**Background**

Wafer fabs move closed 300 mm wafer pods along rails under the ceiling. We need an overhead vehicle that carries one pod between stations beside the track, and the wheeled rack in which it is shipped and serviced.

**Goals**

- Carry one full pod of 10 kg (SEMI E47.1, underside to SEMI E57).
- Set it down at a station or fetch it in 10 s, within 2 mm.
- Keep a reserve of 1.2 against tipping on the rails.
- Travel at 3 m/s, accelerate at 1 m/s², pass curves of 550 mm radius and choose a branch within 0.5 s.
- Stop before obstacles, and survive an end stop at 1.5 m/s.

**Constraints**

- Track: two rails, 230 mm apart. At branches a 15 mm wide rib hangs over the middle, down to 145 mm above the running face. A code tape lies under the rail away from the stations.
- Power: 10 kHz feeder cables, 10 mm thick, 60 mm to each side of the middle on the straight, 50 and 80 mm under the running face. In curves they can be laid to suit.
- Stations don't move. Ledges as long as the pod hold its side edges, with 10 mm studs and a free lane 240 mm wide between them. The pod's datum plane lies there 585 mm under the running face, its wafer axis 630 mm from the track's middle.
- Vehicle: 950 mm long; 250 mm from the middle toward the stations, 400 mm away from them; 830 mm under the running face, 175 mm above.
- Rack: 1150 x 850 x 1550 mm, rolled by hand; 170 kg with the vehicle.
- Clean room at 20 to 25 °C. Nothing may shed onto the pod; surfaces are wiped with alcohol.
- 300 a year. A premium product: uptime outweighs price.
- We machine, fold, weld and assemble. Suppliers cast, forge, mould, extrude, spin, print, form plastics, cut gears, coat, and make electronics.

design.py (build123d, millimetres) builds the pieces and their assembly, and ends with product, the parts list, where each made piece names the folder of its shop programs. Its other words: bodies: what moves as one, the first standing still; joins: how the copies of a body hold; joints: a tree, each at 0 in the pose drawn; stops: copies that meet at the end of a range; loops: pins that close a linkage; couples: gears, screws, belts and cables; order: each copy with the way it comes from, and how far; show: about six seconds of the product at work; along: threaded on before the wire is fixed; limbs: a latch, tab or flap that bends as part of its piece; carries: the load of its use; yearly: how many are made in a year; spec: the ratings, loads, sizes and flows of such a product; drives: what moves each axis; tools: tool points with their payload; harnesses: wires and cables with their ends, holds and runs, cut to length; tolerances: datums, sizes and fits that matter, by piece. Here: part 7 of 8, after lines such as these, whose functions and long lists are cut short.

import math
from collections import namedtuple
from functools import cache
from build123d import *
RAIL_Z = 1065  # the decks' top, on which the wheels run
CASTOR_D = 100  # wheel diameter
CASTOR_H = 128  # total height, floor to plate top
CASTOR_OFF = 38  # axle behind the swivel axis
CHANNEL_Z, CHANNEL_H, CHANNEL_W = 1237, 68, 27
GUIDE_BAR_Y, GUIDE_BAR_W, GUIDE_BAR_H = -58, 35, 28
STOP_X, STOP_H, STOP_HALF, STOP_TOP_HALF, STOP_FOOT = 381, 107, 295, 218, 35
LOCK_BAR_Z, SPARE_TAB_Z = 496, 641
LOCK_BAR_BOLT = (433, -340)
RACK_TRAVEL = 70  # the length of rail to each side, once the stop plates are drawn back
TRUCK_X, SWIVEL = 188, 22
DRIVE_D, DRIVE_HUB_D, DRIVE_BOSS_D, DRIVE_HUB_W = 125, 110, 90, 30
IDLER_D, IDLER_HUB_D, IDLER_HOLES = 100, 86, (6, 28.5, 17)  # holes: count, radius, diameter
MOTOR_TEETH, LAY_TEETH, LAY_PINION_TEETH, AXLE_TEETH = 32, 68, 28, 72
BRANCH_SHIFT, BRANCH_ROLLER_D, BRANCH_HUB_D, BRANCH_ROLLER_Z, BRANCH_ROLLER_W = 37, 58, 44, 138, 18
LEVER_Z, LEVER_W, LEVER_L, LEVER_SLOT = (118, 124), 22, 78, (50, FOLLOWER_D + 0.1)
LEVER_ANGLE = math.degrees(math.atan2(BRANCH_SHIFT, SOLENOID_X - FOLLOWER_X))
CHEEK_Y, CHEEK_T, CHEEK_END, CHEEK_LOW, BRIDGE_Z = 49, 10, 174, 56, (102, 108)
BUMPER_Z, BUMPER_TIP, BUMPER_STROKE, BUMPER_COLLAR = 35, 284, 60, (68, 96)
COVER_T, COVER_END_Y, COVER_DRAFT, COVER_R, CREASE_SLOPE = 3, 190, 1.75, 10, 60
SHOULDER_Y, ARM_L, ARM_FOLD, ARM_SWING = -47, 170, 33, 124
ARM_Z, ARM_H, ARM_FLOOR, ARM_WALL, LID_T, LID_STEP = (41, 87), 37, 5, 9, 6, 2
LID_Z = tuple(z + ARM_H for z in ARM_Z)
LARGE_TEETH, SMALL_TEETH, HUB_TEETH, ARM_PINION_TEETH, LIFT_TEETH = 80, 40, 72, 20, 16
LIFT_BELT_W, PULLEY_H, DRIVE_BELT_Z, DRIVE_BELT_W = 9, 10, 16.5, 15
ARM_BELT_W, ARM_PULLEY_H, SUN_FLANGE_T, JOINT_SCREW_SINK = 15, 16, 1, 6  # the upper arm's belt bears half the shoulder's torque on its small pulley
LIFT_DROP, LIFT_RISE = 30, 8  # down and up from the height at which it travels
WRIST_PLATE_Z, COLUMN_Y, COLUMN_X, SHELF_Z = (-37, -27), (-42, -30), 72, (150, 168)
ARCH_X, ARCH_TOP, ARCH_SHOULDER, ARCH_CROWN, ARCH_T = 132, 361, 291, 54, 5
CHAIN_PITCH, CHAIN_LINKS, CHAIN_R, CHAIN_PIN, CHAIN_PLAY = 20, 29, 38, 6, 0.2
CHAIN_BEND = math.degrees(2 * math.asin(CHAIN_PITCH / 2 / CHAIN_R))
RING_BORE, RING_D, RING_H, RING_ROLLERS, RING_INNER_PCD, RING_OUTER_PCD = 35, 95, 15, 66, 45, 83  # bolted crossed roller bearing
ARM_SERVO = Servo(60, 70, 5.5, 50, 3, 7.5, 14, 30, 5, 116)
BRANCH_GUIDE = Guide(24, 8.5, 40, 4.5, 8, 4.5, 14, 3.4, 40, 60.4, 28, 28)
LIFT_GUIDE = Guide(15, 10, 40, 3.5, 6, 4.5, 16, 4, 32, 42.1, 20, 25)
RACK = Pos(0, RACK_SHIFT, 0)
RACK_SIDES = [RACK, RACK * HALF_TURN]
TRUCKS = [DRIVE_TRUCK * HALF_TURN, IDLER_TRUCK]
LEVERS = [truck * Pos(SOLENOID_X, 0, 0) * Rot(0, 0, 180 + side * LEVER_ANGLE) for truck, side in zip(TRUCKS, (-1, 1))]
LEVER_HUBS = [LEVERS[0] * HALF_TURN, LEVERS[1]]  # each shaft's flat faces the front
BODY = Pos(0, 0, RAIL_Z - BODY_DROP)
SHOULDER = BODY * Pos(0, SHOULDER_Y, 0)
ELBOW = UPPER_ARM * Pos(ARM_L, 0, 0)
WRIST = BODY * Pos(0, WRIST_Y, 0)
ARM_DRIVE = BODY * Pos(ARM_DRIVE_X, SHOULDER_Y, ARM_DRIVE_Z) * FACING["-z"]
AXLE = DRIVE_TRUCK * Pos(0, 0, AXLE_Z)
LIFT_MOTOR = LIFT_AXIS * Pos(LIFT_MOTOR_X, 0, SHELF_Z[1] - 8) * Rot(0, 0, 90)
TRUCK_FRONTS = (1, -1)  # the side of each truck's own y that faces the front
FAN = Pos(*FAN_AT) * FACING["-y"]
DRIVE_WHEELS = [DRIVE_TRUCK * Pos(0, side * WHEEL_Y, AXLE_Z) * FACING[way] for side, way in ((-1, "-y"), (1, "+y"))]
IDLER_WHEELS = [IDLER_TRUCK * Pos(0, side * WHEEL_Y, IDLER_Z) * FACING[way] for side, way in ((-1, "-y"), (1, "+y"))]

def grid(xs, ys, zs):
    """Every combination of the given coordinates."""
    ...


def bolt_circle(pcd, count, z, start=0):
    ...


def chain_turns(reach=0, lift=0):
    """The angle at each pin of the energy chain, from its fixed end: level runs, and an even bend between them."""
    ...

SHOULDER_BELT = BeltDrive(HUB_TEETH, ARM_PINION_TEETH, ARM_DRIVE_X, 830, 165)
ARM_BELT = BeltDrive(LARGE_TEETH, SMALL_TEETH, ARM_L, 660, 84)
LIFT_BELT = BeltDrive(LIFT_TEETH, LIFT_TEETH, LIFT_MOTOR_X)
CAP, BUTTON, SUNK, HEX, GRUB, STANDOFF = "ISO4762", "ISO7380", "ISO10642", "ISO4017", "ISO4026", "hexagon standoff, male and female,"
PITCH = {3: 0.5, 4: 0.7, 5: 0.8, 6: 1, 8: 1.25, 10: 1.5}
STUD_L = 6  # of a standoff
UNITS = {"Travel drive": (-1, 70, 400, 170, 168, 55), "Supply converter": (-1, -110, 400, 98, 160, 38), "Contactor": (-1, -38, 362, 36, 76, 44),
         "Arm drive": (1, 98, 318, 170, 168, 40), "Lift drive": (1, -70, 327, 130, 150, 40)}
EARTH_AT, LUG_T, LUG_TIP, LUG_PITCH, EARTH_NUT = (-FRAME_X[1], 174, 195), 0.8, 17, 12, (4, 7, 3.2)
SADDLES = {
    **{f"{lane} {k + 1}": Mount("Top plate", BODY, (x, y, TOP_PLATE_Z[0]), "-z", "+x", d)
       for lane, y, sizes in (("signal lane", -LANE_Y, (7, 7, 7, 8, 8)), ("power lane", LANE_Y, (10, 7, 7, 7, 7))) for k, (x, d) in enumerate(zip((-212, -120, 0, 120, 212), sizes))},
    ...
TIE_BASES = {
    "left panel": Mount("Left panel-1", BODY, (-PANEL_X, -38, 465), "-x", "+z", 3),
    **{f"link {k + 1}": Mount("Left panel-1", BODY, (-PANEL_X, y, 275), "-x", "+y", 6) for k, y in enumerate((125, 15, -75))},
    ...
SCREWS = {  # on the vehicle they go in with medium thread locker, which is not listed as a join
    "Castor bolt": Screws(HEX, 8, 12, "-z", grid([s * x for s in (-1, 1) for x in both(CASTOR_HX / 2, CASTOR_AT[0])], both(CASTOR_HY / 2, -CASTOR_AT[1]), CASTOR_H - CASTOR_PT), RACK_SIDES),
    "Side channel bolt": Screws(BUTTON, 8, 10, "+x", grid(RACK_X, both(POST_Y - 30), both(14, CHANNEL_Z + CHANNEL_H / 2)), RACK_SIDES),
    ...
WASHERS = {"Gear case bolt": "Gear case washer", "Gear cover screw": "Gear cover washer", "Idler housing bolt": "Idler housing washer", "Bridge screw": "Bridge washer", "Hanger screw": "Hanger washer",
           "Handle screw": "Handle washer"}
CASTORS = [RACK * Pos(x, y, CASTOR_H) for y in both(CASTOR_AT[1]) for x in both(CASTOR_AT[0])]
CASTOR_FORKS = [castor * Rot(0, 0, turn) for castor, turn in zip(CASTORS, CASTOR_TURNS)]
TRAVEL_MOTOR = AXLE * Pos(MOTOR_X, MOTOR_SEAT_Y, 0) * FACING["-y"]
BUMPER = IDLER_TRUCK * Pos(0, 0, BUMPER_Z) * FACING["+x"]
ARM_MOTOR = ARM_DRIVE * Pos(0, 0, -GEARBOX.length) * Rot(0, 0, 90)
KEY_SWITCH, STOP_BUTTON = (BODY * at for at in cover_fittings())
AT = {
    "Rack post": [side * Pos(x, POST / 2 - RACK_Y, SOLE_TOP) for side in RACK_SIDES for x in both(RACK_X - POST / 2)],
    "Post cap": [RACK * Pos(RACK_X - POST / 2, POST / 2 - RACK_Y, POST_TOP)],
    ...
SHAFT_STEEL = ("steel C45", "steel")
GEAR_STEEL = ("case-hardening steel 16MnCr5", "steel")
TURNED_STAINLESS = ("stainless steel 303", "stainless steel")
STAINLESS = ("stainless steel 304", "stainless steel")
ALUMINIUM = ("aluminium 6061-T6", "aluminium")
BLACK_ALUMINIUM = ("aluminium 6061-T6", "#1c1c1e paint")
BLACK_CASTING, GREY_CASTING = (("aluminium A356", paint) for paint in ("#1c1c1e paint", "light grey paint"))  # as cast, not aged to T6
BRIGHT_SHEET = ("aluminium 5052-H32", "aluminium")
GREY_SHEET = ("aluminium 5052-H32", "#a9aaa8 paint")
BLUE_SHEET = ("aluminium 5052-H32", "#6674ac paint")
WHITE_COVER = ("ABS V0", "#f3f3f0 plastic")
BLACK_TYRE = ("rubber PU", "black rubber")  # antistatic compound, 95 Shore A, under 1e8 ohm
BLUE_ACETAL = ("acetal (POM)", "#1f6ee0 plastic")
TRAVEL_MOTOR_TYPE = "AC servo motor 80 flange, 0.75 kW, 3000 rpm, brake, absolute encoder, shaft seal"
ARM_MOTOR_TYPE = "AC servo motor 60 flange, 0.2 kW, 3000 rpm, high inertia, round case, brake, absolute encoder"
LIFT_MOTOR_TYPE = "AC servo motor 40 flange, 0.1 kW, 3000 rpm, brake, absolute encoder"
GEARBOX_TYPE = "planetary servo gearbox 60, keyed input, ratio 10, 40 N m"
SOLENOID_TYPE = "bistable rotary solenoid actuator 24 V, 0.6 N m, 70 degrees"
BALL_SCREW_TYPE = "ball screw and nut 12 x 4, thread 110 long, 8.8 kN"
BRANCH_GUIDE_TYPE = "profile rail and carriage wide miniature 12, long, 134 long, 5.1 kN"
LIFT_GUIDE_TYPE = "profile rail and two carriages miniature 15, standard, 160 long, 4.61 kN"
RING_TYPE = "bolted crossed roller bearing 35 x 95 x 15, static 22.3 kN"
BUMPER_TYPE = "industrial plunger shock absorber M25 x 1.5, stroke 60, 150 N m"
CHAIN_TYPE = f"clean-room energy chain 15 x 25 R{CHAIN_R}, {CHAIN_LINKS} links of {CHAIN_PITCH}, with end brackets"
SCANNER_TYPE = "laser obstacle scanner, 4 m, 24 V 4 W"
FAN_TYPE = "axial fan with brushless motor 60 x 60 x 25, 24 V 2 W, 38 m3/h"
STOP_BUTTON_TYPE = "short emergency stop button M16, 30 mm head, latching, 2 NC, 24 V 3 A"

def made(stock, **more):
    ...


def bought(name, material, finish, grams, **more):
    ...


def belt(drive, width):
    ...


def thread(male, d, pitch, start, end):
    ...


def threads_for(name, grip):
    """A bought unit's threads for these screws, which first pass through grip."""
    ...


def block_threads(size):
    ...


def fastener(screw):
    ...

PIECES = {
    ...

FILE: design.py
    "Hanger sleeve": made(TURNED_STAINLESS),
    "Hanger housing": made(BLACK_ALUMINIUM),
    "Hanger bearing inner": {"bought": "BEARING 6005"},
    "Hanger bearing outer": {"bought": "BEARING 6005"},
    "Side roller hub": made(ALUMINIUM),
    "Side roller tyre": made(("rubber PU", "#c4bc88 rubber")),
    "Side roller lid": made(ALUMINIUM),
    "Side roller spacer": made(TURNED_STAINLESS),
    "Side roller washer": made(TURNED_STAINLESS),
    "Side roller bearing inner": {"bought": "BEARING 6002"},
    "Side roller bearing outer": {"bought": "BEARING 6002"},
    "Gear case": made(BLACK_CASTING),
    "Gear cover": made(BLACK_CASTING),
    "Gear gasket": made(("rubber NBR", "black rubber")),
    "Case dowel": {"bought": "ISO2338 6x16"},
    "Cover dowel": {"bought": "ISO2338 4x10"},
    "Grease plug": bought("taper screw plug DIN906 M8x1, steel, hexagon socket 4", "steel", "zinc steel", 2.5, threads=[thread(True, 8, 1, (0, 0, 0), (0, 0, -8))]),
    "Travel motor housing": bought(TRAVEL_MOTOR_TYPE, "aluminium and steel", "#d8d6cc paint", 2500),
    "Travel motor cap": bought(TRAVEL_MOTOR_TYPE, "PBT-GF30", "black plastic", 200),
    "Travel motor shaft": bought(TRAVEL_MOTOR_TYPE, "steel C45", "steel", 180),
    "Motor pinion": made(GEAR_STEEL),
    "Layshaft": made(GEAR_STEEL),
    "Lay gear": made(GEAR_STEEL),
    "Lay key": bought("parallel key DIN 6885 A 5 x 5 x 10", "steel C45", "steel", 2),
    "Axle gear": made(GEAR_STEEL),
    "Axle key": bought("parallel key DIN 6885 A 6 x 6 x 14", "steel C45", "steel", 4),
    "Drive axle": made(SHAFT_STEEL),
    "Axle bearing inner": {"bought": "BEARING 6004"},  # 2RS: their contact seals close the greased case at both ends of the axle
    "Axle bearing outer": {"bought": "BEARING 6004"},
    "Axle circlip": bought("bore circlip DIN 472 42 x 1.75, groove 44.5 x 1.85", "spring steel", "blackened spring steel", 5.4, flexible=True),
    "Gear bearing inner": {"bought": "BEARING 6900"},
    "Gear bearing outer": {"bought": "BEARING 6900"},
    "Lay wave washer": bought("wave spring washer for a 22 bore, 21.6 x 17.8 x 0.3, 2.06 free, 30 N at 1.2", "spring steel", "bright steel", 0.3, flexible=True),
    "Drive wheel hub": made(ALUMINIUM),
    "Drive tyre": made(BLACK_TYRE),
    "Locking bush": bought("keyless locking bush 20 x 28, flange 42, 130 N m", "steel C45", "blackened steel", 90),
    "Drip tray": made(("steel DC01", "zinc steel")),
    "Earthing brush": bought("earthing brush, conductive microfibre in an aluminium holder", "aluminium", "black paint", 22),
    "Idler housing": made(BLACK_CASTING),
    "Setting block": made(ALUMINIUM),
    "Idler axle": made(SHAFT_STEEL),
    "Idler wheel hub": made(ALUMINIUM),
    "Idler tyre": made(BLACK_TYRE),
    "Idler bearing inner": {"bought": "BEARING 6804"},
    "Idler bearing outer": {"bought": "BEARING 6804"},
    "Idler spacer": made(TURNED_STAINLESS),
    "Axle cap": made(TURNED_STAINLESS),
    "Rail plate": made(ALUMINIUM),
    "Branch rail": bought(BRANCH_GUIDE_TYPE, "bearing steel", "ground steel", 195),
    "Branch block": bought(BRANCH_GUIDE_TYPE, "bearing steel", "blackened steel", 103, threads=block_threads(BRANCH_GUIDE)),
    "Stop block": made(ALUMINIUM),
    "Buffer plate": made(STAINLESS),
    "Buffer": made(("rubber PU", "#3f74e0 rubber")),
    "Branch carriage": made(ALUMINIUM),
    "Roller stud": made(TURNED_STAINLESS),
    "Branch roller hub": made(BLACK_ALUMINIUM),
    "Branch roller tyre": made(("rubber PU", "#4a2c28 rubber")),
    "Branch bearing inner": {"bought": "BEARING 6203"},
    "Branch bearing outer": {"bought": "BEARING 6203"},
    "Branch circlip": bought("bore circlip DIN 472 40 x 1.75, groove 42.5 x 1.85", "spring steel", "blackened spring steel", 4.7, flexible=True),
    "Roller cap": made(TURNED_STAINLESS),
    "Cam follower": bought("stud cam follower 13, M5", "bearing steel", "steel", 11, threads=[thread(True, 5, 0.8, (0, 0, 5), (0, 0, 11.5))]),
    "Follower nut": {"bought": "ISO4032 M5"},
    "Sensor flag": made(STAINLESS),
    "Slot sensor": bought("slot photo sensor, gap 5, 24 V", "PBT-GF30", "black plastic", 3),
    "Solenoid cheek": made(ALUMINIUM),
    "Truck plug": bought("inline crimp housing Mini-Fit 2x2", "PA6", "white plastic", 1.5),
    "Sensor plug tie": bought("cable tie 3.6 x 140, nylon, 180 N", "PA6", "black plastic", 0.6, flexible=True),
    "Solenoid plug tie": bought("cable tie 3.6 x 140, nylon, 180 N", "PA6", "black plastic", 0.6, flexible=True),
    "Solenoid bridge": made(ALUMINIUM),
    "Tail plate": made(ALUMINIUM),
    "Bumper plate": made(ALUMINIUM),
    "Solenoid case": bought(SOLENOID_TYPE, "steel", "black paint", 680, threads=[thread(False, 4, 0.7, p, (*p[:2], -8)) for p in bolt_circle(34, 3, 0)]),
    "Solenoid shaft": bought(SOLENOID_TYPE, "steel", "blackened steel", 20),
    "Branch lever": made(STAINLESS),
    "Lever nut": {"bought": "ISO4032 M3", "finish": "stainless steel"},
    "Bumper body": bought(BUMPER_TYPE, "steel", "nickel", 240, threads=[thread(True, 25, 1.5, (0, 0, 68), (0, 0, 186))]),
    "Bumper rod": bought(BUMPER_TYPE, "steel", "chrome", 220),
    "Bumper cap": bought(BUMPER_TYPE, "steel", "steel", 49),
    "Bumper collar": bought("stop collar M25 x 1.5", "steel", "nickel", 70, threads=[thread(False, 25, 1.5, *grid(0, 0, BUMPER_COLLAR))]),
    "Bumper nut": bought("thin nut M25 x 1.5", "steel", "nickel", 18, threads=[thread(False, 25, 1.5, (0, 0, 0), (0, 0, 6))]),
    "Base plate": made(GREY_CASTING),
    "Counterweight": made(("mild steel S235", "zinc steel")),
    "Top plate": made(ALUMINIUM),
    "Cable stay": made(STAINLESS),
    "Left end frame": made(ALUMINIUM),
    "Right end frame": made(ALUMINIUM),
    "Left rear post": made(ALUMINIUM),
    "Right rear post": made(ALUMINIUM),
    "Left bay liner": made(GREY_SHEET),
    "Right bay liner": made(GREY_SHEET),
    "Left corner liner": made(GREY_SHEET),
    "Right corner liner": made(GREY_SHEET),
    "Front floor": made(STAINLESS),
    "Rear floor": made(STAINLESS),
    "Front floor box": made(STAINLESS),
    "Rear floor box": made(STAINLESS),
    "Ceiling": made(GREY_SHEET),
    "Ceiling pad": made(("rubber EPDM", "black rubber")),
    "Reader bracket": made(("steel DC01", "black paint")),
    "Reader cradle": made(("steel DC01", "black paint")),
    "Code reader": bought("laser bar code reader, class 2, 24 V 4 W", "zinc", "black paint", 160, threads=threads_for("Reader screw", 2)),
    "Track reader": bought("bar code positioning reader 48 x 40 x 21, range 60 to 140, 1 mm at 4 m/s, RS-485, 24 V 2 W", "zinc", "black paint", 90),
    "Home bracket": made(STAINLESS),
    "Home sensor": bought("flat inductive sensor 30 x 18 x 10, 5 mm on all metals, NPN 24 V", "PBT-GF30", "black plastic", 12),
    "Left end cover": made(WHITE_COVER),
    "Right end cover": made(WHITE_COVER),
    "Cover shim": bought("self-adhesive shim washer 4.3 x 9 x 0.5", "PET", "white plastic", 0.05),
    "Rear hood": made(("ABS V0", "#d3d3cd plastic")),
    "Hood handle": bought("bow handle 170 x 47, 14 round, tapped M8", "aluminium 6061-T6", "aluminium", 92, threads=threads_for("Handle screw", COVER_T)),
    "Key switch": bought("flush key switch 16 mm, 2 positions, 24 V", "zinc", "chrome", 30, threads=[thread(True, 16, 1, (0, 0, 0), (0, 0, -30))]),
    "Panel nut": bought("panel nut M16 x 1", "brass", "nickel", 3, threads=[thread(False, 16, 1, (0, 0, 0), (0, 0, 3))]),
    "Corner lamp": bought("self-adhesive LED marker lamp 24 x 12, 24 V", "PC", "#7a3424 plastic", 3),
    "Upper trim": made(BLUE_SHEET),
    "Station link": bought("optical data link, SEMI E84, 24 V 2 W", "PC", "black plastic", 45),
    "Lower trim": made(BLUE_SHEET),
    "Trim block": made(ALUMINIUM),
    "Trim cup": made(TURNED_STAINLESS),
    "Scanner base": bought(SCANNER_TYPE, "aluminium", "#1238c8 paint", 170, threads=threads_for("Scanner screw", 45)),
    "Scanner hood": bought(SCANNER_TYPE, "PC", "#25252a plastic", 70),
    "Scanner guard": bought(SCANNER_TYPE, "PC", "#ee9a3a plastic", 10),
    "Scanner mount": made(ALUMINIUM),
    "Nose washer": {"bought": "ISO7089 M6", "finish": "stainless steel"},
    "Pickup spine": made(("aluminium 6063-T6", "aluminium")),
    "Pickup core": made(("ceramic ferrite MnZn", "#2c2c30 plastic")),
    "Coil former": made(("PBT-GF30 V0", "black plastic")),
    "Pickup coil": made(("copper winding", "#2a2826 plastic")),
    "Coil potting": made(("cast epoxy", "black plastic")),
    "Pickup shield": made(BRIGHT_SHEET),
    "Pickup guard": made(BRIGHT_SHEET),
    "Left panel": made(BRIGHT_SHEET),
    "Right panel": made(BRIGHT_SHEET),
    "Unit nut": {"bought": "CLINCH M4"},
    "Travel drive": bought("servo drive 0.75 kW with braking resistor, 280 V dc link, 5.5 A, isolated 24 V control and brake supply, two STO inputs, 55 x 168 x 170", "aluminium", "dark grey plastic", 1500),
    "Supply converter": bought("enclosed isolating dc converter 280 V to 24 V SELV, 150 W", "aluminium", "aluminium", 550),
    "Contactor": bought("sealed dc contactor 400 V 20 A, coil 24 V 2 W with suppressor, auxiliary contact", "PBT-GF30", "black plastic", 140),
    "Arm drive": bought("servo drive 0.4 kW, 280 V dc link, 2.8 A, isolated 24 V control and brake supply, two STO inputs, 40 x 168 x 170", "aluminium", "dark grey plastic", 1000),
    "Lift drive": bought("servo drive 0.1 kW, 280 V dc link, 0.9 A, isolated 24 V control and brake supply, two STO inputs, 40 x 150 x 130", "aluminium", "dark grey plastic", 800),
    "Power board": made(("FR4", "green")),
    "Control board": made(("FR4", "green")),
    "Fork board": made(("FR4", "green")),
    "Link choke": bought("potted toroidal choke 1 mH 6 A, 56 x 28, with leads", "iron powder, copper and epoxy", "black plastic", 230),
    "Rectifier": bought("fast-recovery bridge rectifier module 600 V 60 A, SOT-227", "copper, ceramic and epoxy", "black plastic", 30, threads=threads_for("Rectifier terminal screw", LUG_T)),
    "Fire baffle": made(BRIGHT_SHEET),
    "Earth lock washer": bought("serrated lock washer DIN 6798 A 4.3", "spring steel", "zinc steel", 0.15),
    "Earth nut": {"bought": "ISO4032 M4", "finish": "stainless steel"},
    "Earth lug": bought("earth lug with two tabs 6.3 x 0.8, hole 4.3", "brass", "nickel", 2.3),
    "Fan plate": made(ALUMINIUM),
    "Fan duct": made(("PA12", "dark grey plastic")),
    "Fan frame": bought(FAN_TYPE, "PBT-GF30", "black plastic", 38),
    "Fan rotor": bought(FAN_TYPE, "PBT-GF30", "dark grey plastic", 26),
    "Stop button body": bought(STOP_BUTTON_TYPE, "PA6", "black plastic", 10, threads=[thread(True, 16, 1, (0, 0, 0), (0, 0, -10))]),
    "Stop button head": bought(STOP_BUTTON_TYPE, "PA6", "red plastic", 6),
    "Tie saddle": bought("cable tie saddle mount 15 x 9.5, for a 3 mm screw", "PA6", "black plastic", 0.6),
    "Tie base": bought("self-adhesive cable tie mount 12.5 x 12.5", "PA6", "white plastic", 0.4),
    "Arm drive bracket": made(ALUMINIUM),
    "Gearbox housing": bought(GEARBOX_TYPE, "aluminium and steel", "aluminium", 1014, threads=threads_for("Arm motor screw", ARM_SERVO.flange)),
    "Gearbox output": bought(GEARBOX_TYPE, "steel C45", "steel", 110),
    "Gearbox input": bought(GEARBOX_TYPE, "steel C45", "steel", 78, threads=threads_for("Input set screw", -1)),
    "Arm motor housing": bought(ARM_MOTOR_TYPE, "aluminium and steel", "black paint", 1140),
    "Arm motor shaft": bought(ARM_MOTOR_TYPE, "steel C45", "steel", 60),
    "Arm pinion": made(ALUMINIUM),
    "Shoulder belt": belt(SHOULDER_BELT, DRIVE_BELT_W),
    "Shoulder shim": made(ALUMINIUM),
    "Arm bearing inner": bought(RING_TYPE, "bearing steel", "ground steel", 249, threads=[thread(False, 4, 0.7, p, (*p[:2], RING_H)) for p in bolt_circle(RING_INNER_PCD, 8, 0)]),
    "Arm bearing outer": bought(RING_TYPE, "bearing steel", "ground steel", 371),
    "Shoulder hub": made(ALUMINIUM),
    "Shoulder sun": made(ALUMINIUM),
    "Upper arm": made(BLACK_ALUMINIUM),
    "Upper arm lid": made(ALUMINIUM),
    "Arm belt": belt(ARM_BELT, ARM_BELT_W),
    "Elbow post": made(TURNED_STAINLESS),
    "Elbow pulley": made(ALUMINIUM),
    "Joint spacer": made(ALUMINIUM),
    "Forearm": made(BLACK_ALUMINIUM),

    "Forearm lid": made(ALUMINIUM),
    "Elbow sun": made(ALUMINIUM),
    "Wrist pulley": made(ALUMINIUM),
    "Arm eccentric": made(TURNED_STAINLESS),
    "Shoulder eccentric": made(TURNED_STAINLESS),
    "Tension bearing inner": {"bought": "BEARING 6003"},
    "Tension bearing outer": {"bought": "BEARING 6003"},
    "Access cap": bought("bore end cap 37 x 7, rubber on steel", "rubber NBR", "black rubber", 9),
    "Wrist plate": made(ALUMINIUM),
    "Lift column": made(ALUMINIUM),
    "Lift shelf": made(ALUMINIUM),
    "Lift rail": bought(LIFT_GUIDE_TYPE, "bearing steel", "ground steel", 165),
    "Lift block": bought(LIFT_GUIDE_TYPE, "bearing steel", "ground steel", 59, threads=block_threads(LIFT_GUIDE)),
    "Ball screw": bought(BALL_SCREW_TYPE, "bearing steel", "ground steel", 110, threads=[thread(True, 10, 0.75, (0, 0, SHELF_Z[1] - 1), (0, 0, SHELF_Z[1] + 6))]),
    "Ball nut": bought(BALL_SCREW_TYPE, "bearing steel", "ground steel", 140),
    "Screw bearing inner": {"bought": "BEARING 6000"},
    "Screw bearing outer": {"bought": "BEARING 6000"},
    "Screw lock nut": bought("self-locking slotted nut M10 x 0.75, 18 x 5.2", "steel", "steel", 6, threads=[thread(False, 10, 0.75, (0, 0, 0), (0, 0, 5.2))]),
    "Bearing retainer": made(STAINLESS),
    "Nut bracket": made(ALUMINIUM),
    "Lift motor housing": bought(LIFT_MOTOR_TYPE, "aluminium and steel", "black paint", 660),
    "Lift motor shaft": bought(LIFT_MOTOR_TYPE, "steel C45", "steel", 18),
    "Lift motor nut": {"bought": "ISO4032 M4"},
    "Lift pulley": made(ALUMINIUM),
    "Lift belt": belt(LIFT_BELT, LIFT_BELT_W),
    "Lift cover": made(BRIGHT_SHEET),
    "Belt hood": made(BRIGHT_SHEET),
    "Back plate": made(ALUMINIUM),
    "Back panel": made(STAINLESS),
    "Tag antenna": bought("RFID read head with ferrite core and lug, 70 x 21 x 17, 134 kHz", "PC", "black plastic", 45),
    "Fork plate": made(ALUMINIUM),
    "Coupling pin": made(TURNED_STAINLESS),
    "Seat leaf": made(("stainless spring steel 301", "stainless steel")),
    "Leaf sensor": bought("flat inductive sensor 30 x 10 x 6, 3 mm, NPN 24 V", "PBT-GF30", "black plastic", 4),
    "Left front pad": made(BLUE_ACETAL),
    "Right front pad": made(BLUE_ACETAL),
    "Cross rod": made(TURNED_STAINLESS),
    "Box rest": made(ALUMINIUM),
    "Left box rest": made(ALUMINIUM),
    "Pad pin": {"bought": "ISO2338 4x40", "finish": "stainless steel"},
    "Seat sensor": bought("miniature reflex photo sensor, 24 V", "PBT-GF30", "black plastic", 3),
    "Lead cover": made(BRIGHT_SHEET),
    "Heel plate": made(STAINLESS),
    "Side guide": made(STAINLESS),
    "Guard bar": made(STAINLESS),
    "Guard pad": made(("silicone", "#c8c8c4 rubber")),
    "Sensor arch": made(ALUMINIUM),
    "Pod sensor": bought("laser distance sensor 70 x 53 x 20, 24 V", "PC", "black plastic", 90, threads=threads_for("Pod sensor screw", ARCH_T)),
    "Reflector": bought("prism reflector 42 x 35", "acrylic", "#f2eedc plastic", 6),
    "Heel stop": made(STAINLESS),
    "Left cable arm": made(("steel DC01", "black paint")),
    "Right cable arm": made(("steel DC01", "black paint")),
    "Cable guide": made(BRIGHT_SHEET),
    "Energy chain link": bought(CHAIN_TYPE, "PA6", "black plastic", 5),
    "Fixed chain bracket": bought(CHAIN_TYPE, "PA6", "black plastic", 9),
    "Moving chain bracket": bought(CHAIN_TYPE, "PA6", "black plastic", 9),
    "Chain nut": {"bought": "CLINCH M4", "material": "hardened stainless steel 410", "finish": "stainless steel"},  # harder than the stainless floor
    "Wire bush": bought("push-in wire bush for a 12.7 mm hole", "PA6", "black plastic", 0.5),
    **{name: fastener(screw) for name, screw in SCREWS.items()},
    **{washer: {"bought": f"ISO7089 M{SCREWS[name].d}", "finish": "stainless steel"} for name, washer in WASHERS.items()},
}


# ---- Copies by name
def each(*names):
    return [f"{name}-{k + 1}" for name in names for k in range(len(AT[name]))]


def share(k, count, *names):
    """The copies that belong to the k-th of count like assemblies."""
    return [copy for name in names for size in [len(AT[name]) // count] for copy in each(name)[k * size:(k + 1) * size]]


def pairs(first, second, how):
    """Joins each copy of first to the copy of second that it belongs to."""
    return [[copy, each(second)[k * len(AT[second]) // len(AT[first])], how] for k, copy in enumerate(each(first))]


def mounts_on(*hosts):
    """The tie mounts that these pieces carry, with their screws."""
    return [copy for name, table in (("Tie saddle", SADDLES), ("Saddle screw", SADDLES), ("Tie base", TIE_BASES)) for copy, mount in zip(each(name), table.values()) if mount.host in hosts]


def place(copy):
    name, _, number = copy.rpartition("-")
    return AT[name][int(number) - 1]


def point(location):
    return [round(v, 3) for v in location.position]


def way(location, local=(0, 0, 1)):
    return [round(v, 6) + 0 for v in (location * Pos(*local)).position - location.position]


# ---- Bodies and joints
X, Y, Z, MINUS_X, MINUS_Y, MINUS_Z = [1, 0, 0], [0, 1, 0], [0, 0, 1], [-1, 0, 0], [0, -1, 0], [0, 0, -1]
TRUCK_NAMES, HANDS = ("drive", "idler"), ("right", "left")
TRUCK_PIECES = ("King pin", "King pin spacer", "Hanger sleeve", "King pin nut", "Hanger bearing inner", "Side roller spacer", "Side roller bearing inner", "Side roller screw", "Rail plate", "Rail plate screw",
                "Branch rail", "Branch rail screw", "Stop block", "Stop block screw", "Buffer", "Buffer plate", "Buffer screw", "Slot sensor", "Slot sensor screw", "Solenoid cheek", "Cheek screw", "Solenoid bridge",
                "Bridge screw", "Bridge washer", "Side roller washer", "End plate screw", "Solenoid case", "Solenoid screw", "Truck plug", "Sensor plug tie", "Solenoid plug tie")
PLUG_CHEEKS = [f"Solenoid cheek-{2 * k + 1 + (front > 0)}" for k, front in enumerate(TRUCK_FRONTS)]
LINK_PIECES = ("Arm belt", "Joint ring screw", "Arm eccentric", "Arm tensioner screw", "Access cap")
TENSION_ROLLERS = {body: share(k, 3, "Tension bearing outer") for k, body in enumerate(("upper arm", "forearm", "vehicle"))}
SHIPPING_BOLTS = {f"{name.lower()} {k + 1}": copy for name in ("Lock bar bolt", "Stop plate bolt", "Guide bar screw") for k, copy in enumerate(each(name))}
BOLT_OUT = 55 * 360
LOCK_BAR_OUT, GUIDE_BAR_OUT, STOP_GAP = 640, 790, 2
CHAIN_JOINTS = [f"chain link {k + 1}" for k in range(CHAIN_LINKS)]


def bolts_out(start, *numbers):
    return {name: BOLT_OUT for name in SHIPPING_BOLTS if name.startswith(start) and (not numbers or int(name[-1]) in numbers)}


def hinge(name, on, moves, at, axis=Z, **more):
    return {"name": name, "type": "hinge", "on": on, "moves": moves, "at": point(at), "axis": axis, **more}


def slide(name, on, moves, at, axis, low, high, **more):
    return {"name": name, "type": "slide", "on": on, "moves": moves, "at": point(at), "axis": axis, "range": [low, high], **more}


BODIES = {
    "rack": each("Rack post"),
    "vehicle": each("Base plate", "Top plate", "Left end frame", "Right end frame", "Left rear post", "Right rear post", "Base plate screw", "Top plate screw", "Hanger housing", "Hanger bearing outer", "Hanger screw",
                    "Left bay liner", "Right bay liner", "Left liner screw", "Right liner screw", "Left corner liner", "Right corner liner", "Corner liner screw", "Front floor", "Rear floor", "Front floor box",
                    "Rear floor box", "Floor standoff", "Box standoff", "Floor screw", "Box screw", "Ceiling", "Ceiling pad", "Ceiling standoff", "Ceiling screw", "Reader bracket", "Reader bracket screw",
                    "Code reader", "Reader screw", "Left end cover", "Right end cover", "Cover top screw", "Cover bottom screw", "Nose screw", "Rear hood", "Hood screw", "Key switch",
                    "Hood handle", "Handle screw", "Handle washer", "Reader cradle", "Cradle screw", "Fixed chain bracket", "Rectifier", "Rectifier terminal screw",
                    "Panel nut", "Unit nut", "Nose washer", "Corner lamp", "Upper trim", "Upper trim screw", "Station link", "Station link screw", "Lower trim", "Trim block", "Trim block screw", "Trim cup", "Lower trim screw",
                    "Scanner base", "Scanner hood", "Scanner guard", "Scanner mount", "Scanner screw", "Pickup spine", "Pickup core", "Pickup coil", "Pickup shield", "Spine screw", "Shield screw",
                    "Left panel", "Right panel", "Left panel screw", "Right panel screw", *UNITS, "Power board", "Control board", "Left unit screw", "Right unit screw", "Power board standoff", "Control board standoff",
                    "Power board screw", "Control board screw", "Arm drive bracket", "Drive bracket screw", "Gearbox housing", "Gearbox screw", "Arm motor housing", "Arm motor screw",
                    "Shoulder belt", "Shoulder shim", "Shoulder foot screw", "Shoulder sun", "Shoulder sun screw", "Shoulder eccentric", "Shoulder tensioner screw",
                    "Pickup guard", "Pickup guard screw", "Cover shim", "Fire baffle", "Baffle screw", "Link choke", "Choke screw", "Earth stud", "Earth lock washer", "Earth nut", "Earth lug",
                    "Track reader", "Track reader screw", "Home bracket", "Home bracket screw", "Home sensor", "Home sensor screw", "Counterweight", "Counterweight screw", "Coil former", "Coil potting", "Hanger washer",
                    "Cable stay", "Stay screw", "Fan duct", "Fan plate", "Fan plate screw", "Fan frame", "Fan screw", "Stop button body") + share(0, 2, "Chain screw", "Chain nut", "Wire bush")
    + ["Arm bearing inner-1"] + share(2, 3, "Tension bearing inner") + mounts_on("Base plate", "Top plate", "Left end frame", "Right end frame", "Left panel-1", "Right panel-1", "Left corner liner-1"),
    "fan": each("Fan rotor"),
    "stop button": each("Stop button head"),
    "drive truck": each("Drive truck base", "Gear case", "Gear case bolt", "Gear cover", "Gear cover screw", "Drip tray", "Tray screw", "Travel motor housing", "Travel motor cap", "Travel motor screw",
                        "Gear case washer", "Gear cover washer", "Case dowel", "Cover dowel", "Grease plug", "Axle circlip", "Axle bearing outer", "Gear bearing outer", "Tail plate",
                        "Gear gasket", "Lay wave washer", "Earthing brush", "Brush screw") + share(0, 2, *TRUCK_PIECES)
    + mounts_on("Drive truck base", "Drive truck base-1", "Rail plate-1", "Solenoid case-1"),
    "idler truck": each("Idler truck base", "Idler housing", "Idler housing bolt", "Idler housing washer", "Setting block", "Setting block screw", "Idler axle", "Idler bearing inner", "Idler spacer", "Axle cap", "Axle cap screw",
                        "Bumper plate", "Bumper body", "Bumper collar", "Bumper nut") + share(1, 2, *TRUCK_PIECES) + mounts_on("Idler truck base"),
    "drive axle": each("Drive axle", "Axle key", "Axle gear", "Axle bearing inner", "Drive wheel hub", "Drive tyre", "Locking bush"),
    "layshaft": each("Layshaft", "Lay gear", "Lay key", "Gear bearing inner"),
    "travel rotor": each("Travel motor shaft", "Motor pinion", "Pinion set screw"),
    "bumper": each("Bumper rod", "Bumper cap"),
    **{name: [copy] for name, copy in zip(CHAIN_JOINTS, each("Energy chain link"))},
    "upper arm": each("Shoulder hub", "Shoulder ring screw", "Upper arm", "Upper arm screw", "Upper arm lid", "Upper lid screw", "Elbow post", "Elbow post screw", "Elbow sun", "Elbow sun screw")
    + share(0, 2, *LINK_PIECES) + each("Arm bearing outer")[:2] + share(0, 3, "Tension bearing inner"),
    "forearm": each("Forearm", "Forearm screw", "Forearm lid", "Forearm lid screw", "Elbow pulley") + share(0, 2, "Joint spacer", "Joint pulley screw")
    + share(1, 2, *LINK_PIECES) + ["Arm bearing inner-2", "Arm bearing outer-3"] + share(1, 3, "Tension bearing inner"),
    "wrist": each("Wrist pulley", "Wrist plate", "Wrist plate screw", "Lift column", "Column screw", "Lift shelf", "Shelf screw", "Lift rail", "Lift rail screw", "Screw bearing outer", "Lift motor housing",
                  "Lift motor screw", "Lift motor nut", "Bearing retainer", "Retainer screw", "Lift belt", "Lift cover", "Lift cover screw", "Belt hood", "Belt hood screw") + share(1, 2, "Joint spacer", "Joint pulley screw") + ["Arm bearing inner-3"]
    + mounts_on("Wrist plate"),
    "fork": each("Fork plate", "Fork screw", "Back plate", "Lift block", "Lift block screw", "Nut bracket", "Nut bracket screw", "Ball nut", "Ball nut screw", "Back panel", "Back panel screw", "Tag antenna",
                 "Coupling pin", "Pin screw", "Seat leaf", "Seat leaf screw", "Left front pad", "Right front pad", "Pad screw", "Cross rod", "Box rest", "Left box rest", "Pad pin", "Rest screw", "Seat sensor", "Seat sensor screw", "Side guide",
                 "Lead cover", "Lead cover screw", "Heel plate", "Leaf sensor", "Leaf sensor screw", "Antenna screw",
                 "Right side guide screw", "Left side guide screw", "Guard bar", "Guard bar screw", "Guard pad", "Sensor arch", "Arch screw", "Pod sensor", "Pod sensor screw", "Reflector", "Reflector screw",
                 "Heel stop", "Heel stop screw", "Left cable arm", "Right cable arm", "Cross bar screw", "Cable guide", "Cable guide screw", "Fork board", "Fork board standoff", "Fork board screw", "Moving chain bracket")
            + share(1, 2, "Chain screw", "Chain nut", "Wire bush") + mounts_on("Back plate", "Back plate-1", "Tag antenna-1", "Cable guide-1", "Sensor arch-1"),
    "gearbox output": each("Gearbox output", "Arm pinion", "Arm pinion set screw"),
    "arm rotor": each("Arm motor shaft", "Gearbox input", "Input set screw"),
    "lift screw": each("Ball screw", "Screw bearing inner", "Screw lock nut") + share(0, 2, "Lift pulley", "Pulley set screw"),
    "lift rotor": each("Lift motor shaft") + share(1, 2, "Lift pulley", "Pulley set screw"),
    **{f"{truck} carriage": share(k, 2, "Branch block", "Branch carriage", "Carriage screw", "Roller stud", "Branch bearing inner", "Roller cap", "Roller cap screw", "Cam follower", "Follower nut", "Sensor flag", "Sensor flag screw") for k, truck in enumerate(TRUCK_NAMES)},
    **{f"{truck} lever": share(k, 2, "Solenoid shaft", "Branch lever", "Lever screw", "Lever nut") for k, truck in enumerate(TRUCK_NAMES)},
    **{f"{truck} branch roller": share(k, 2, "Branch roller hub", "Branch roller tyre", "Branch bearing outer", "Branch circlip") for k, truck in enumerate(TRUCK_NAMES)},
    **{f"idler wheel {k + 1}": share(k, 2, "Idler wheel hub", "Idler tyre", "Idler bearing outer") for k in range(2)},
    **{f"side roller {k + 1}": share(k, 8, "Side roller hub", "Side roller tyre", "Side roller bearing outer", "Side roller lid", "Roller lid screw") for k in range(8)},
    **{f"{body} tension roller": copies for body, copies in TENSION_ROLLERS.items()},
    **{f"castor fork {k}": [f"Castor fork-{k}"] for k in range(1, 5)},
    **{f"castor wheel {k}": [f"Castor wheel-{k}"] for k in range(1, 5)},
    "lock bar": each("Lock bar", "Fork clamp", "Fork clamp screw", "Fork clamp nut"),
    "guide bar": each("Guide bar"),
    **{f"{hand} stop plate": share(k, 2, "Stop plate", "Stop pad") for k, hand in enumerate(HANDS)},
    **{name: [copy] for name, copy in SHIPPING_BOLTS.items()},
}

STOPS_BACK = {f"{hand} stop plate": RACK_TRAVEL - STOP_GAP for hand in HANDS}
JOINTS = [
    slide("travel", "rack", "vehicle", Pos(0, 0, RAIL_Z), X, -RACK_TRAVEL, RACK_TRAVEL, lifts_off=True, after=STOPS_BACK),  # endless on a track; the range is the rack's length of rail
    *[hinge(f"{truck} swivel", "vehicle", f"{truck} truck", at, range=[-SWIVEL, SWIVEL]) for truck, at in zip(TRUCK_NAMES, TRUCKS)],
    hinge("drive axle", "drive truck", "drive axle", AXLE, Y),
    hinge("layshaft", "drive truck", "layshaft", place("Layshaft-1"), Y),
    hinge("travel rotor", "drive truck", "travel rotor", TRAVEL_MOTOR, Y),
    *[hinge(f"idler wheel {k + 1}", "idler truck", f"idler wheel {k + 1}", at, Y) for k, at in enumerate(IDLER_WHEELS)],
    *[hinge(f"side roller {k + 1}", f"{TRUCK_NAMES[k // 4]} truck", f"side roller {k + 1}", at) for k, at in enumerate(AT["Side roller hub"])],
    *[hinge(f"{truck} branch", f"{truck} truck", f"{truck} lever", at * Pos(0, 0, LEVER_Z[0]), axis, range=[0, round(2 * LEVER_ANGLE, 1)], after={"guide bar": GUIDE_BAR_OUT}) for truck, at, axis in zip(TRUCK_NAMES, LEVERS, (Z, MINUS_Z))],
    *[slide(f"{truck} carriage", f"{truck} truck", f"{truck} carriage", at, Y, 0, 2 * BRANCH_SHIFT, after={"guide bar": GUIDE_BAR_OUT}) for truck, at in zip(TRUCK_NAMES, AT["Branch block"])],
    *[hinge(f"{truck} branch roller", f"{truck} carriage", f"{truck} branch roller", at) for truck, at in zip(TRUCK_NAMES, AT["Branch roller hub"])],
    slide("bumper", "idler truck", "bumper", BUMPER * Pos(0, 0, CHEEK_END), MINUS_X, 0, BUMPER_STROKE, holds_by="load"),  # a knock pushes it in, and its own spring out again
    *[{"name": name, "type": "hinge", "on": before, "moves": name, "at": point(at), "axis": X, "range": [round(-turn, 2), round(CHAIN_BEND - turn, 2)], "limp": True}
      for name, before, at, turn in zip(CHAIN_JOINTS, ["vehicle", *CHAIN_JOINTS], AT["Energy chain link"], chain_turns())],
    hinge("reach", "vehicle", "upper arm", SHOULDER * Pos(0, 0, ARM_Z[0]), range=[0, ARM_SWING], after={"lock bar": LOCK_BAR_OUT}),
    hinge("elbow", "upper arm", "forearm", ELBOW * Pos(0, 0, ARM_Z[1]), range=[-2 * ARM_SWING, 0]),
    hinge("wrist", "forearm", "wrist", WRIST * Pos(0, 0, LID_Z[1]), range=[0, ARM_SWING]),
    hinge("gearbox output", "vehicle", "gearbox output", ARM_DRIVE),
    hinge("arm rotor", "vehicle", "arm rotor", ARM_MOTOR),
    *[hinge(f"{body} tension roller", body, f"{body} tension roller", place(copies[0])) for body, copies in TENSION_ROLLERS.items()],
    slide("lift", "wrist", "fork", place("Ball nut-1"), Z, -LIFT_DROP, LIFT_RISE),
    hinge("lift screw", "wrist", "lift screw", place("Lift pulley-1")),
    hinge("lift rotor", "wrist", "lift rotor", LIFT_MOTOR),
    hinge("fan", "vehicle", "fan", BODY * FAN, MINUS_Y),
    slide("stop button", "vehicle", "stop button", STOP_BUTTON, way(STOP_BUTTON, MINUS_Z), 0, 4, holds_by=["Stop button body-1", "Stop button head-1"]),
    *[hinge(f"castor swivel {k + 1}", "rack", f"castor fork {k + 1}", at) for k, at in enumerate(CASTORS)],
    *[hinge(f"castor wheel {k + 1}", f"castor fork {k + 1}", f"castor wheel {k + 1}", at * Pos(-CASTOR_OFF, 0, CASTOR_D / 2 - CASTOR_H), way(at, Y)) for k, at in enumerate(CASTOR_FORKS)],
    *[{"name": name, "type": "screw", "on": "rack", "moves": name, "at": point(place(copy)), "axis": way(place(copy)), "pitch": PITCH[6], "range": [0, BOLT_OUT], "comes_out": True} for name, copy in SHIPPING_BOLTS.items()],
    slide("lock bar", "rack", "lock bar", RACK * Pos(0, LOCK_BAR_BOLT[1], LOCK_BAR_Z), MINUS_Y, 0, LOCK_BAR_OUT, comes_out=True, lifts_off=True, after=bolts_out("lock")),
    slide("guide bar", "rack", "guide bar", RACK * Pos(0, GUIDE_BAR_Y, CHANNEL_Z), X, 0, GUIDE_BAR_OUT, comes_out=True, after=bolts_out("guide")),
    *[slide(f"{hand} stop plate", "rack", f"{hand} stop plate", side * Pos(STOP_X, 0, RAIL_Z), way(side, X), 0, RACK_TRAVEL - STOP_GAP, comes_out=True, lifts_off=True, after=bolts_out("stop", 2 * k + 1, 2 * k + 2))
      for k, (hand, side) in enumerate(zip(HANDS, RACK_SIDES))],
]

GEARBOX_RATIO, BALL_SCREW_LEAD = 10, 4
COUPLES = [
    {"follows": "drive axle", "drive": "travel", "ratio": 360 / (math.pi * DRIVE_D), "between": ["Drive tyre-1", "Front deck-1"], "friction": True},
    *[{"follows": f"idler wheel {k}", "drive": "travel", "ratio": 360 / (math.pi * IDLER_D), "between": [f"Idler tyre-{k}", deck], "friction": True} for k, deck in ((1, "Front deck-1"), (2, "Rear deck-1"))],
    {"follows": "layshaft", "drive": "drive axle", "ratio": -AXLE_TEETH / LAY_PINION_TEETH, "between": ["Layshaft-1", "Axle gear-1"]},
    {"follows": "travel rotor", "drive": "layshaft", "ratio": -LAY_TEETH / MOTOR_TEETH, "between": ["Motor pinion-1", "Lay gear-1"]},
    {"follows": "gearbox output", "drive": "reach", "ratio": HUB_TEETH / ARM_PINION_TEETH, "between": ["Arm pinion-1", "Shoulder hub-1"], "belt": "Shoulder belt-1"},
    {"follows": "arm rotor", "drive": "gearbox output", "ratio": GEARBOX_RATIO, "between": ["Gearbox input-1", "Gearbox output-1"], "unit": True},
    {"follows": "elbow", "drive": "reach", "ratio": -LARGE_TEETH / SMALL_TEETH, "between": ["Elbow pulley-1", "Shoulder sun-1"], "belt": "Arm belt-1"},
    {"follows": "wrist", "drive": "elbow", "ratio": -SMALL_TEETH / LARGE_TEETH, "between": ["Wrist pulley-1", "Elbow sun-1"], "belt": "Arm belt-2"},
    {"follows": "lift screw", "drive": "lift", "ratio": -360 / BALL_SCREW_LEAD, "between": ["Ball screw-1", "Ball nut-1"], "unit": True},
    {"follows": "lift rotor", "drive": "lift screw", "ratio": 1, "between": ["Lift pulley-2", "Lift pulley-1"], "belt": "Lift belt-1"},
]

JOINS = [
    *pairs("Rack post", "Bottom tube", "weld"), *pairs("Sole plate", "Rack post", "weld"), *pairs("Sole plate", "Bottom tube", "weld"), *pairs("Stacking foot", "Sole plate", "weld"),
    *pairs("Post gusset", "Rack post", "weld"), *pairs("Post gusset", "Sole plate", "weld"), *pairs("Channel tab", "Rack post", "weld"),
    *[[copy, f"Rack post-{k // 2 + 1}", "weld"] for k, copy in enumerate(each("Bar tab"))],
    *[[copy, each("Front deck", "Rear deck")[k // 2], "weld"] for k, copy in enumerate(each("Rack post"))],
    *[[rib, post, "weld"] for rib, post in zip(each("Front deck rib", "Rear deck rib"), each("Rack post"))],
    *pairs("Front deck rib", "Front deck", "weld"), *pairs("Rear deck rib", "Rear deck", "weld"), ["Post cap-1", "Rack post-2", "press"], *pairs("Stop pad", "Stop plate", "glue"),
    ["King pin-1", "Drive truck base-1", "press"], ["King pin-2", "Idler truck base-1", "press"], *pairs("Hanger bearing outer", "Hanger housing", "press"),
    *pairs("Side roller tyre", "Side roller hub", "overmould"), *pairs("Side roller bearing outer", "Side roller hub", "press"),
    *pairs("Drive tyre", "Drive wheel hub", "overmould"), *pairs("Locking bush", "Drive wheel hub", "press"), *pairs("Locking bush", "Drive axle", "press"),  # its own screws draw its cones tight on both
    ["Axle gear-1", "Drive axle-1", "press"], ["Lay gear-1", "Layshaft-1", "press"], *pairs("Axle bearing inner", "Drive axle", "press"),
    ["Axle bearing outer-1", "Gear cover-1", "press"], ["Axle bearing outer-2", "Gear case-1", "press"],
    *pairs("Gear bearing inner", "Layshaft", "press"),
    ["Idler axle-1", "Idler housing-1", "press"], *pairs("Idler tyre", "Idler wheel hub", "overmould"), *pairs("Idler bearing outer", "Idler wheel hub", "press"),
    *pairs("Buffer", "Buffer plate", "glue"), *pairs("Roller stud", "Branch carriage", "press"), *pairs("Branch roller tyre", "Branch roller hub", "overmould"), *pairs("Branch bearing outer", "Branch roller hub", "press"),
    ["Ceiling pad-1", "Ceiling-1", "glue"],
    *[[copy, sheet, "press"] for k, sheet in enumerate(each("Front floor box", "Right cable arm")) for copy in share(k, 2, "Chain nut", "Wire bush")],
    *[[shim, plate, "glue"] for k, plate in enumerate(each("Top plate", "Base plate")) for shim in share(k, 2, "Cover shim")],
    ["Corner lamp-1", "Left end cover-1", "glue"], ["Corner lamp-2", "Right end cover-1", "glue"],
    *pairs("Pickup core", "Pickup spine", "glue"), *pairs("Coil former", "Pickup core", "glue"),
    *pairs("Pickup coil", "Coil former", "glue"), *pairs("Coil potting", "Coil former", "glue"), *pairs("Coil potting", "Pickup coil", "glue"),
    *pairs("Screw bearing outer", "Lift shelf", "press"), ["Axle circlip-1", "Gear cover-1", "snap"], ["Axle circlip-2", "Gear case-1", "snap"], *pairs("Branch circlip", "Branch roller hub", "snap"),
    *pairs("Case dowel", "Drive truck base", "press"), *pairs("Cover dowel", "Gear case", "press"), ["Access cap-1", "Upper arm lid-1", "press"], ["Access cap-2", "Forearm lid-1", "press"],
    *[[ring, eccentric, "press"] for k, eccentric in enumerate(each("Arm eccentric", "Shoulder eccentric")) for ring in share(k, 3, "Tension bearing inner")],
    *[[nut, "Right panel-1" if place(nut).position.X > 0 else "Left panel-1", "press"] for nut in each("Unit nut")],  # clinched: the sheet flows into their grooves
    *[[base, mount.host, "glue"] for base, mount in zip(each("Tie base"), TIE_BASES.values())],
    *[[tie, cheek, "tie"] for k, cheek in enumerate(PLUG_CHEEKS) for tie in share(k, 2, "Sensor plug tie", "Solenoid plug tie")],
    *[[plug, min(each("Sensor plug tie", "Solenoid plug tie"), key=lambda tie: (place(tie).position - (place(plug) * Pos(7, 0, 0)).position).length), "tie"] for plug in each("Truck plug")],
    *[[nut, "Rear deck-1" if place(nut).position.Y > 0 else "Front deck-1", "press"] for nut in each("Deck nut")],  # clinched
    ["Cross rod-1", "Left front pad-1", "press"], ["Cross rod-1", "Right front pad-1", "press"], ["Pad pin-1", "Left front pad-1", "press"], ["Pad pin-2", "Right front pad-1", "press"],
    *pairs("Guard pad", "Guard bar", "glue"), ["Heel plate-1", "Fork plate-1", "glue"],
]


# ---- Order of assembly
def put(copies, origin=None, travel=40):
    """One step. A piece's name stands for all its copies."""
    copies = (each(copies) if copies in AT else [copies]) if isinstance(copies, str) else list(copies)
    return [{"put": copies, "from": origin, "travel": travel} if origin else {"put": copies}]


def singly(copies, origin, travel=40):
    return [step for copy in copies for step in put(copy, origin, travel)]


def fasten(name, k=0, count=1):
    """The steps that drive these screws, after their washers, one for each way that their heads face."""
    ways = {}
    for copy in share(k, count, name):
        ways.setdefault(tuple(way(place(copy))), []).append(copy)
    reach = STUD_L if SCREWS[name].standard == STANDOFF else SCREWS[name].length
    washers = put(share(k, count, WASHERS[name]), list(*ways), 10) if name in WASHERS else []
    return washers + [step for origin, copies in ways.items() for step in put(copies, list(origin), reach + 3)]


def fasten_sideways(name, reach):
    """Screws with something above them: each comes in from the side, toward the middle of its set of four."""
    steps = []
    for k, copy in enumerate(each(name)):
        middle = sum((at.position for at in AT[name][k - k % 4:k - k % 4 + 4]), Vector()) / 4
        side = math.copysign(reach, place(copy).position.Y - middle.Y)
        steps.append({"put": [copy], "path": [[0, 0, SCREWS[name].length + 2], [0, side, 0]]})
    return steps


def group(name, *steps, origin=None, travel=60):
    """Builds a sub-assembly aside, then brings it in."""
    return [{"group": name, "steps": [step for part in steps for step in part]}, *put("@" + name, origin, travel)]


def tie_mounts(host):
    return [step for copy in mounts_on(host) for step in put(copy, way(place(copy)), 12)]


def board_steps(board):
    return [*fasten(f"{board} standoff"), *put(board, way(place(f"{board}-1")), 15), *fasten(f"{board} screw")]


def bearing(name, number, origin, travel=30):
    return put([f"{name} inner-{number}", f"{name} outer-{number}"], origin, travel)


def tyred(hub, tyre, number):  # the tyre is moulded on its hub, and comes with it
    return [*put(f"{hub}-{number}"), *put(f"{tyre}-{number}", way(place(f"{tyre}-{number}"), MINUS_Z))]


def rack_frame(k, deck):
    inward = way(RACK_SIDES[k], Y)
    return group(f"{deck.lower()} frame", put(f"Bottom tube-{k + 1}"), put(share(k, 2, "Rack post"), inward, 60), put(share(k, 2, "Sole plate"), MINUS_Z), put(share(k, 2, "Stacking foot"), MINUS_Z),
                 put(share(k, 2, "Post gusset"), Z), put(deck, inward, 60), put(f"{deck} rib", MINUS_Z, 70), put(share(k, 2, "Channel tab"), inward),
                 [] if k else put("Bar tab", MINUS_Y), origin=Y if k else None)


def truck_base(k):
    rollers = [group(f"side roller {n}", tyred("Side roller hub", "Side roller tyre", n), bearing("Side roller bearing", n, Z),
                     put(f"Side roller lid-{n}", Z), fasten("Roller lid screw", n - 1, 8), origin=MINUS_Z) for n in range(4 * k + 1, 4 * k + 5)]
    base = f"{TRUCK_NAMES[k].title()} truck base"
    return [put(base), tie_mounts(base), tie_mounts(f"{base}-1"), put(f"King pin-{k + 1}", Z, 120), put(f"King pin spacer-{k + 1}", MINUS_Z, 110),
            group(f"hanger {k + 1}", put(f"Hanger housing-{k + 1}"), bearing("Hanger bearing", 2 * k + 1, Z), put(f"Hanger sleeve-{k + 1}", MINUS_Z, 90), bearing("Hanger bearing", 2 * k + 2, MINUS_Z, 40), origin=MINUS_Z, travel=110),
            put(f"King pin nut-{k + 1}", MINUS_Z), put(share(k, 2, "Solenoid cheek"), Z), fasten("Cheek screw", k, 2),
            put(share(k, 2, "Side roller spacer"), MINUS_Z), *rollers, put(share(k, 2, "Side roller washer"), MINUS_Z, 10), fasten("Side roller screw", k, 2)]


def branch_gear(k):
    n = k + 1
    return [put(f"Rail plate-{n}", Z), fasten("Rail plate screw", k, 2), tie_mounts(f"Rail plate-{n}"),
            singly(share(2 * k, 4, "Truck plug"), MINUS_Y), singly(share(2 * k + 1, 4, "Truck plug"), Z), [{"put": [tie], "in_place": "tied"} for tie in share(k, 2, "Sensor plug tie", "Solenoid plug tie")],
            group(f"branch guide {n}", put(f"Branch rail-{n}"), fasten("Branch rail screw", k, 2), put(f"Branch block-{n}", MINUS_Y, 70), origin=Z),
            put(share(k, 2, "Stop block"), Z), fasten("Stop block screw", k, 2), put(share(k, 2, "Buffer plate"), Z), fasten("Buffer screw", k, 2), put(share(k, 2, "Buffer"), Z),
            put(share(k, 2, "Slot sensor"), Z), fasten("Slot sensor screw", k, 2),
            group(f"solenoid {n}", put(f"Solenoid bridge-{n}"), put(share(k, 2, "Solenoid case", "Solenoid shaft"), MINUS_Z), fasten("Solenoid screw", k, 2), tie_mounts(f"Solenoid case-{n}"), origin=Z), fasten("Bridge screw", k, 2),
            put(f"Branch lever-{n}", Z), group(f"lever screw {n}", put(f"Lever screw-{n}"), put(f"Lever nut-{n}", way(LEVER_HUBS[k], MINUS_Y), 15), origin=way(LEVER_HUBS[k], Y), travel=15),
            group(f"carriage {n}", put(f"Branch carriage-{n}"), put(f"Roller stud-{n}", MINUS_Z), put(f"Cam follower-{n}", MINUS_Z), put(f"Follower nut-{n}", Z),
                  put(f"Sensor flag-{n}", Z), fasten("Sensor flag screw", k, 2), origin=Z), fasten("Carriage screw", k, 2),
            group(f"branch roller {n}", tyred("Branch roller hub", "Branch roller tyre", n), bearing("Branch bearing", n, MINUS_Z), put(f"Branch circlip-{n}", MINUS_Z), origin=Z), put(f"Roller cap-{n}", Z), fasten("Roller cap screw", k, 2)]


def tensioner(eccentric, *bearings):
    return group(eccentric.lower(), put(eccentric), *[bearing("Tension bearing", n, MINUS_Z) for n in bearings], origin=Z)


def arm_lid(k, lid, pulley, screw):
    """The pulley comes down into a slack belt; the tensioner follows through the lid."""
    return [*group(lid.lower(), put(lid), bearing("Arm bearing", k + 2, MINUS_Z), fasten("Joint ring screw", k, 2), put(pulley, MINUS_Z), fasten("Joint pulley screw", k, 2), origin=Z), *fasten(screw),
            *tensioner(f"Arm eccentric-{k + 1}", 2 * k + 2, 2 * k + 1), *fasten("Arm tensioner screw", k, 2), *put(f"Access cap-{k + 1}", Z)]


def scanner(k):
    return [*put(f"Scanner mount-{k + 1}", X), *put(share(k, 3, "Scanner base", "Scanner hood", "Scanner guard"), X)]


def equipment(hand, side, board):
    origin = [side, 0, 0]
    nuts = put([nut for nut in each("Unit nut") if place(nut).position.X * side > 0], [-side, 0, 0])
    return [*tie_mounts(f"{hand} end frame"), *group(f"{hand.lower()} panel", put(f"{hand} panel"), nuts, tie_mounts(f"{hand} panel-1"), origin=origin), *fasten(f"{hand} panel screw"),
            *singly([name for name, unit in UNITS.items() if unit[0] == side], origin), *fasten(f"{hand} unit screw"), *board_steps(board)]


DRIVE_TRUCK_STEPS = group(
    "drive truck", *truck_base(0), put("Earthing brush", MINUS_Z), fasten("Brush screw"), put("Case dowel", Z), put("Gear case", Z), fasten("Gear case bolt"), put("Cover dowel", MINUS_Y), put("Grease plug", Y),
    group("travel motor", put(each("Travel motor housing", "Travel motor cap", "Travel motor shaft")), put("Motor pinion", MINUS_Y), fasten("Pinion set screw"), origin=Y, travel=150), put("Travel motor screw", Y, 160),
    group("layshaft", put("Layshaft"), put("Lay key", X), put("Lay gear", Y), bearing("Gear bearing", 1, Y), bearing("Gear bearing", 2, MINUS_Y), origin=MINUS_Y),
    group("drive axle", put("Drive axle"), put("Axle key", X), put("Axle gear", MINUS_Y, 100), origin=MINUS_Y, travel=250),
    put("Gear gasket", MINUS_Y, 90), group("gear cover", put("Gear cover"), put("Lay wave washer", Y), origin=MINUS_Y, travel=90), fasten("Gear cover screw"),
    bearing("Axle bearing", 1, MINUS_Y, 80), bearing("Axle bearing", 2, Y, 80), put("Axle circlip-1", MINUS_Y, 80), put("Axle circlip-2", Y, 80), put("Drip tray", MINUS_Y), fasten("Tray screw"),
    *branch_gear(0), put("Tail plate", MINUS_X), fasten("End plate screw", 0, 2),
    *[group(f"drive wheel {k + 1}", tyred("Drive wheel hub", "Drive tyre", k + 1), put(f"Locking bush-{k + 1}", way(at)), origin=way(at)) for k, at in enumerate(DRIVE_WHEELS)], origin=Z)

IDLER_TRUCK_STEPS = group(
    "idler truck", *truck_base(1), put("Setting block", Z), fasten("Setting block screw"), put("Idler housing", Z), fasten("Idler housing bolt"), put("Idler axle", MINUS_Y, 230),
    *[group(f"idler wheel {k + 1}", tyred("Idler wheel hub", "Idler tyre", k + 1),
            bearing("Idler bearing", 2 * k + 1, way(at, MINUS_Z)), put(f"Idler spacer-{k + 1}", way(at)), bearing("Idler bearing", 2 * k + 2, way(at)), origin=way(at))
      + put(f"Axle cap-{k + 1}", way(at)) for k, at in enumerate(IDLER_WHEELS)], fasten("Axle cap screw"),
    group("bumper", put(each("Bumper body", "Bumper rod", "Bumper cap")), put("Bumper nut-2", MINUS_X, 130), put("Bumper plate", MINUS_X, 130),
          put("Bumper nut-1", MINUS_X, 120), put("Bumper nut-3", MINUS_X), put("Bumper collar", MINUS_X), origin=X, travel=120), fasten("End plate screw", 1, 2),
    *branch_gear(1), origin=Z)

LIFT_STEPS = group(
    "lift", put("Wrist plate"), tie_mounts("Wrist plate"), put("Lift column", Z), fasten("Column screw"), put("Lift rail", MINUS_Y), fasten("Lift rail screw"),
    put(each("Lift block")[::2], Z, 130), put(each("Lift block")[1::2], Z, 60), origin=Z) + fasten("Wrist plate screw") + group(
    "ball screw", put(each("Ball screw", "Ball nut")), put("Nut bracket", Z, 110), fasten("Ball nut screw"), origin=Y) + group(
    "lift shelf", put("Lift shelf"), bearing("Screw bearing", 1, Z), bearing("Screw bearing", 2, Z), put("Bearing retainer", Z), fasten("Retainer screw"),
    put(each("Lift motor housing", "Lift motor shaft"), MINUS_Z), fasten("Lift motor screw"), put("Lift motor nut", Z), origin=Z, travel=150)

FORK_STEPS = group(
    "fork", put("Fork plate"), put("Coupling pin", Z), fasten("Pin screw"), put("Leaf sensor", Z), fasten("Leaf sensor screw"), put("Seat leaf", Z), fasten("Seat leaf screw"),
    put(each("Box rest", "Left box rest"), MINUS_Z), fasten("Rest screw"),
    group("front pads", put("Cross rod"), put("Left front pad", MINUS_X), put("Right front pad", X), put("Pad pin", Y), origin=MINUS_Y, travel=120), fasten("Pad screw"),
    put("Seat sensor", Z), fasten("Seat sensor screw"), put("Side guide", Z), fasten("Right side guide screw"), fasten("Left side guide screw"),
    put("Back plate", Z), fasten("Fork screw"), put("Tag antenna", Y), fasten("Antenna screw"), tie_mounts("Tag antenna-1"),
    tie_mounts("Back plate"), tie_mounts("Back plate-1"), board_steps("Fork board"), put("Lead cover", Z), fasten("Lead cover screw"), put("Heel plate", Z, 10),
    put("Left cable arm", Y), group("towing arm", put("Right cable arm"), put(share(1, 2, "Chain nut"), Z), put("Wire bush-2", MINUS_Z), origin=Y),
    fasten("Cross bar screw"), put("Cable guide", MINUS_Y), fasten("Cable guide screw"), tie_mounts("Cable guide-1"), origin=MINUS_Y, travel=420)

ROOF_STEPS = group(
    "roof", put("Top plate"), put("Pickup spine", Z), fasten("Spine screw"), put(share(0, 2, "Pickup core"), Y), put(share(1, 2, "Pickup core"), MINUS_Y),
    *[group(f"coil {n}", put(f"Coil former-{n}"), put(f"Pickup coil-{n}", side), [{"put": [f"Coil potting-{n}"], "in_place": "poured"}], origin=side, travel=50) for n, side in ((1, Y), (2, MINUS_Y))],
    put("Pickup guard", Z, 80), fasten("Pickup guard screw"), put("Pickup shield", Z), fasten("Shield screw"), fasten("Ceiling standoff"),
    tie_mounts("Top plate"), put("Cable stay", Z), fasten("Stay screw"), put("Track reader", Z), fasten("Track reader screw"), origin=Z, travel=140)

VEHICLE_STEPS = group(
    "vehicle", put("Base plate"), tie_mounts("Base plate"), put("Shoulder shim", Z), tensioner("Shoulder eccentric", 6, 5), fasten("Shoulder tensioner screw"), put("Shoulder belt", Z),
    group("shoulder", put("Shoulder hub"), bearing("Arm bearing", 1, MINUS_Z), fasten("Shoulder ring screw"), origin=Z), fasten("Shoulder foot screw"),
    put("Trim block", Z), fasten("Trim block screw"), put("Counterweight", Z), fasten("Counterweight screw"),
    group("left end", put("Left end frame"), put("Fire baffle", MINUS_X, 70), fasten("Baffle screw", 0, 2), [{"put": each("Link choke"), "path": [[0, 0, 10], [-80, 0, 0]]}], fasten("Choke screw"),
          put("Rectifier", MINUS_X, 70), fasten("Baffle screw", 1, 2), equipment("Left", -1, "Power board"), fasten("Rectifier terminal screw"),
          group("fan", put("Fan plate"), put(each("Fan frame", "Fan rotor"), MINUS_Y), put("Fan duct", MINUS_Y), fasten("Fan screw"), origin=MINUS_X), fasten("Fan plate screw"),
          fasten("Earth stud"), singly(("Earth lock washer-1", "Earth nut-1", "Earth lug-1", "Earth lock washer-2", "Earth nut-2"), MINUS_X, 15), origin=Z),
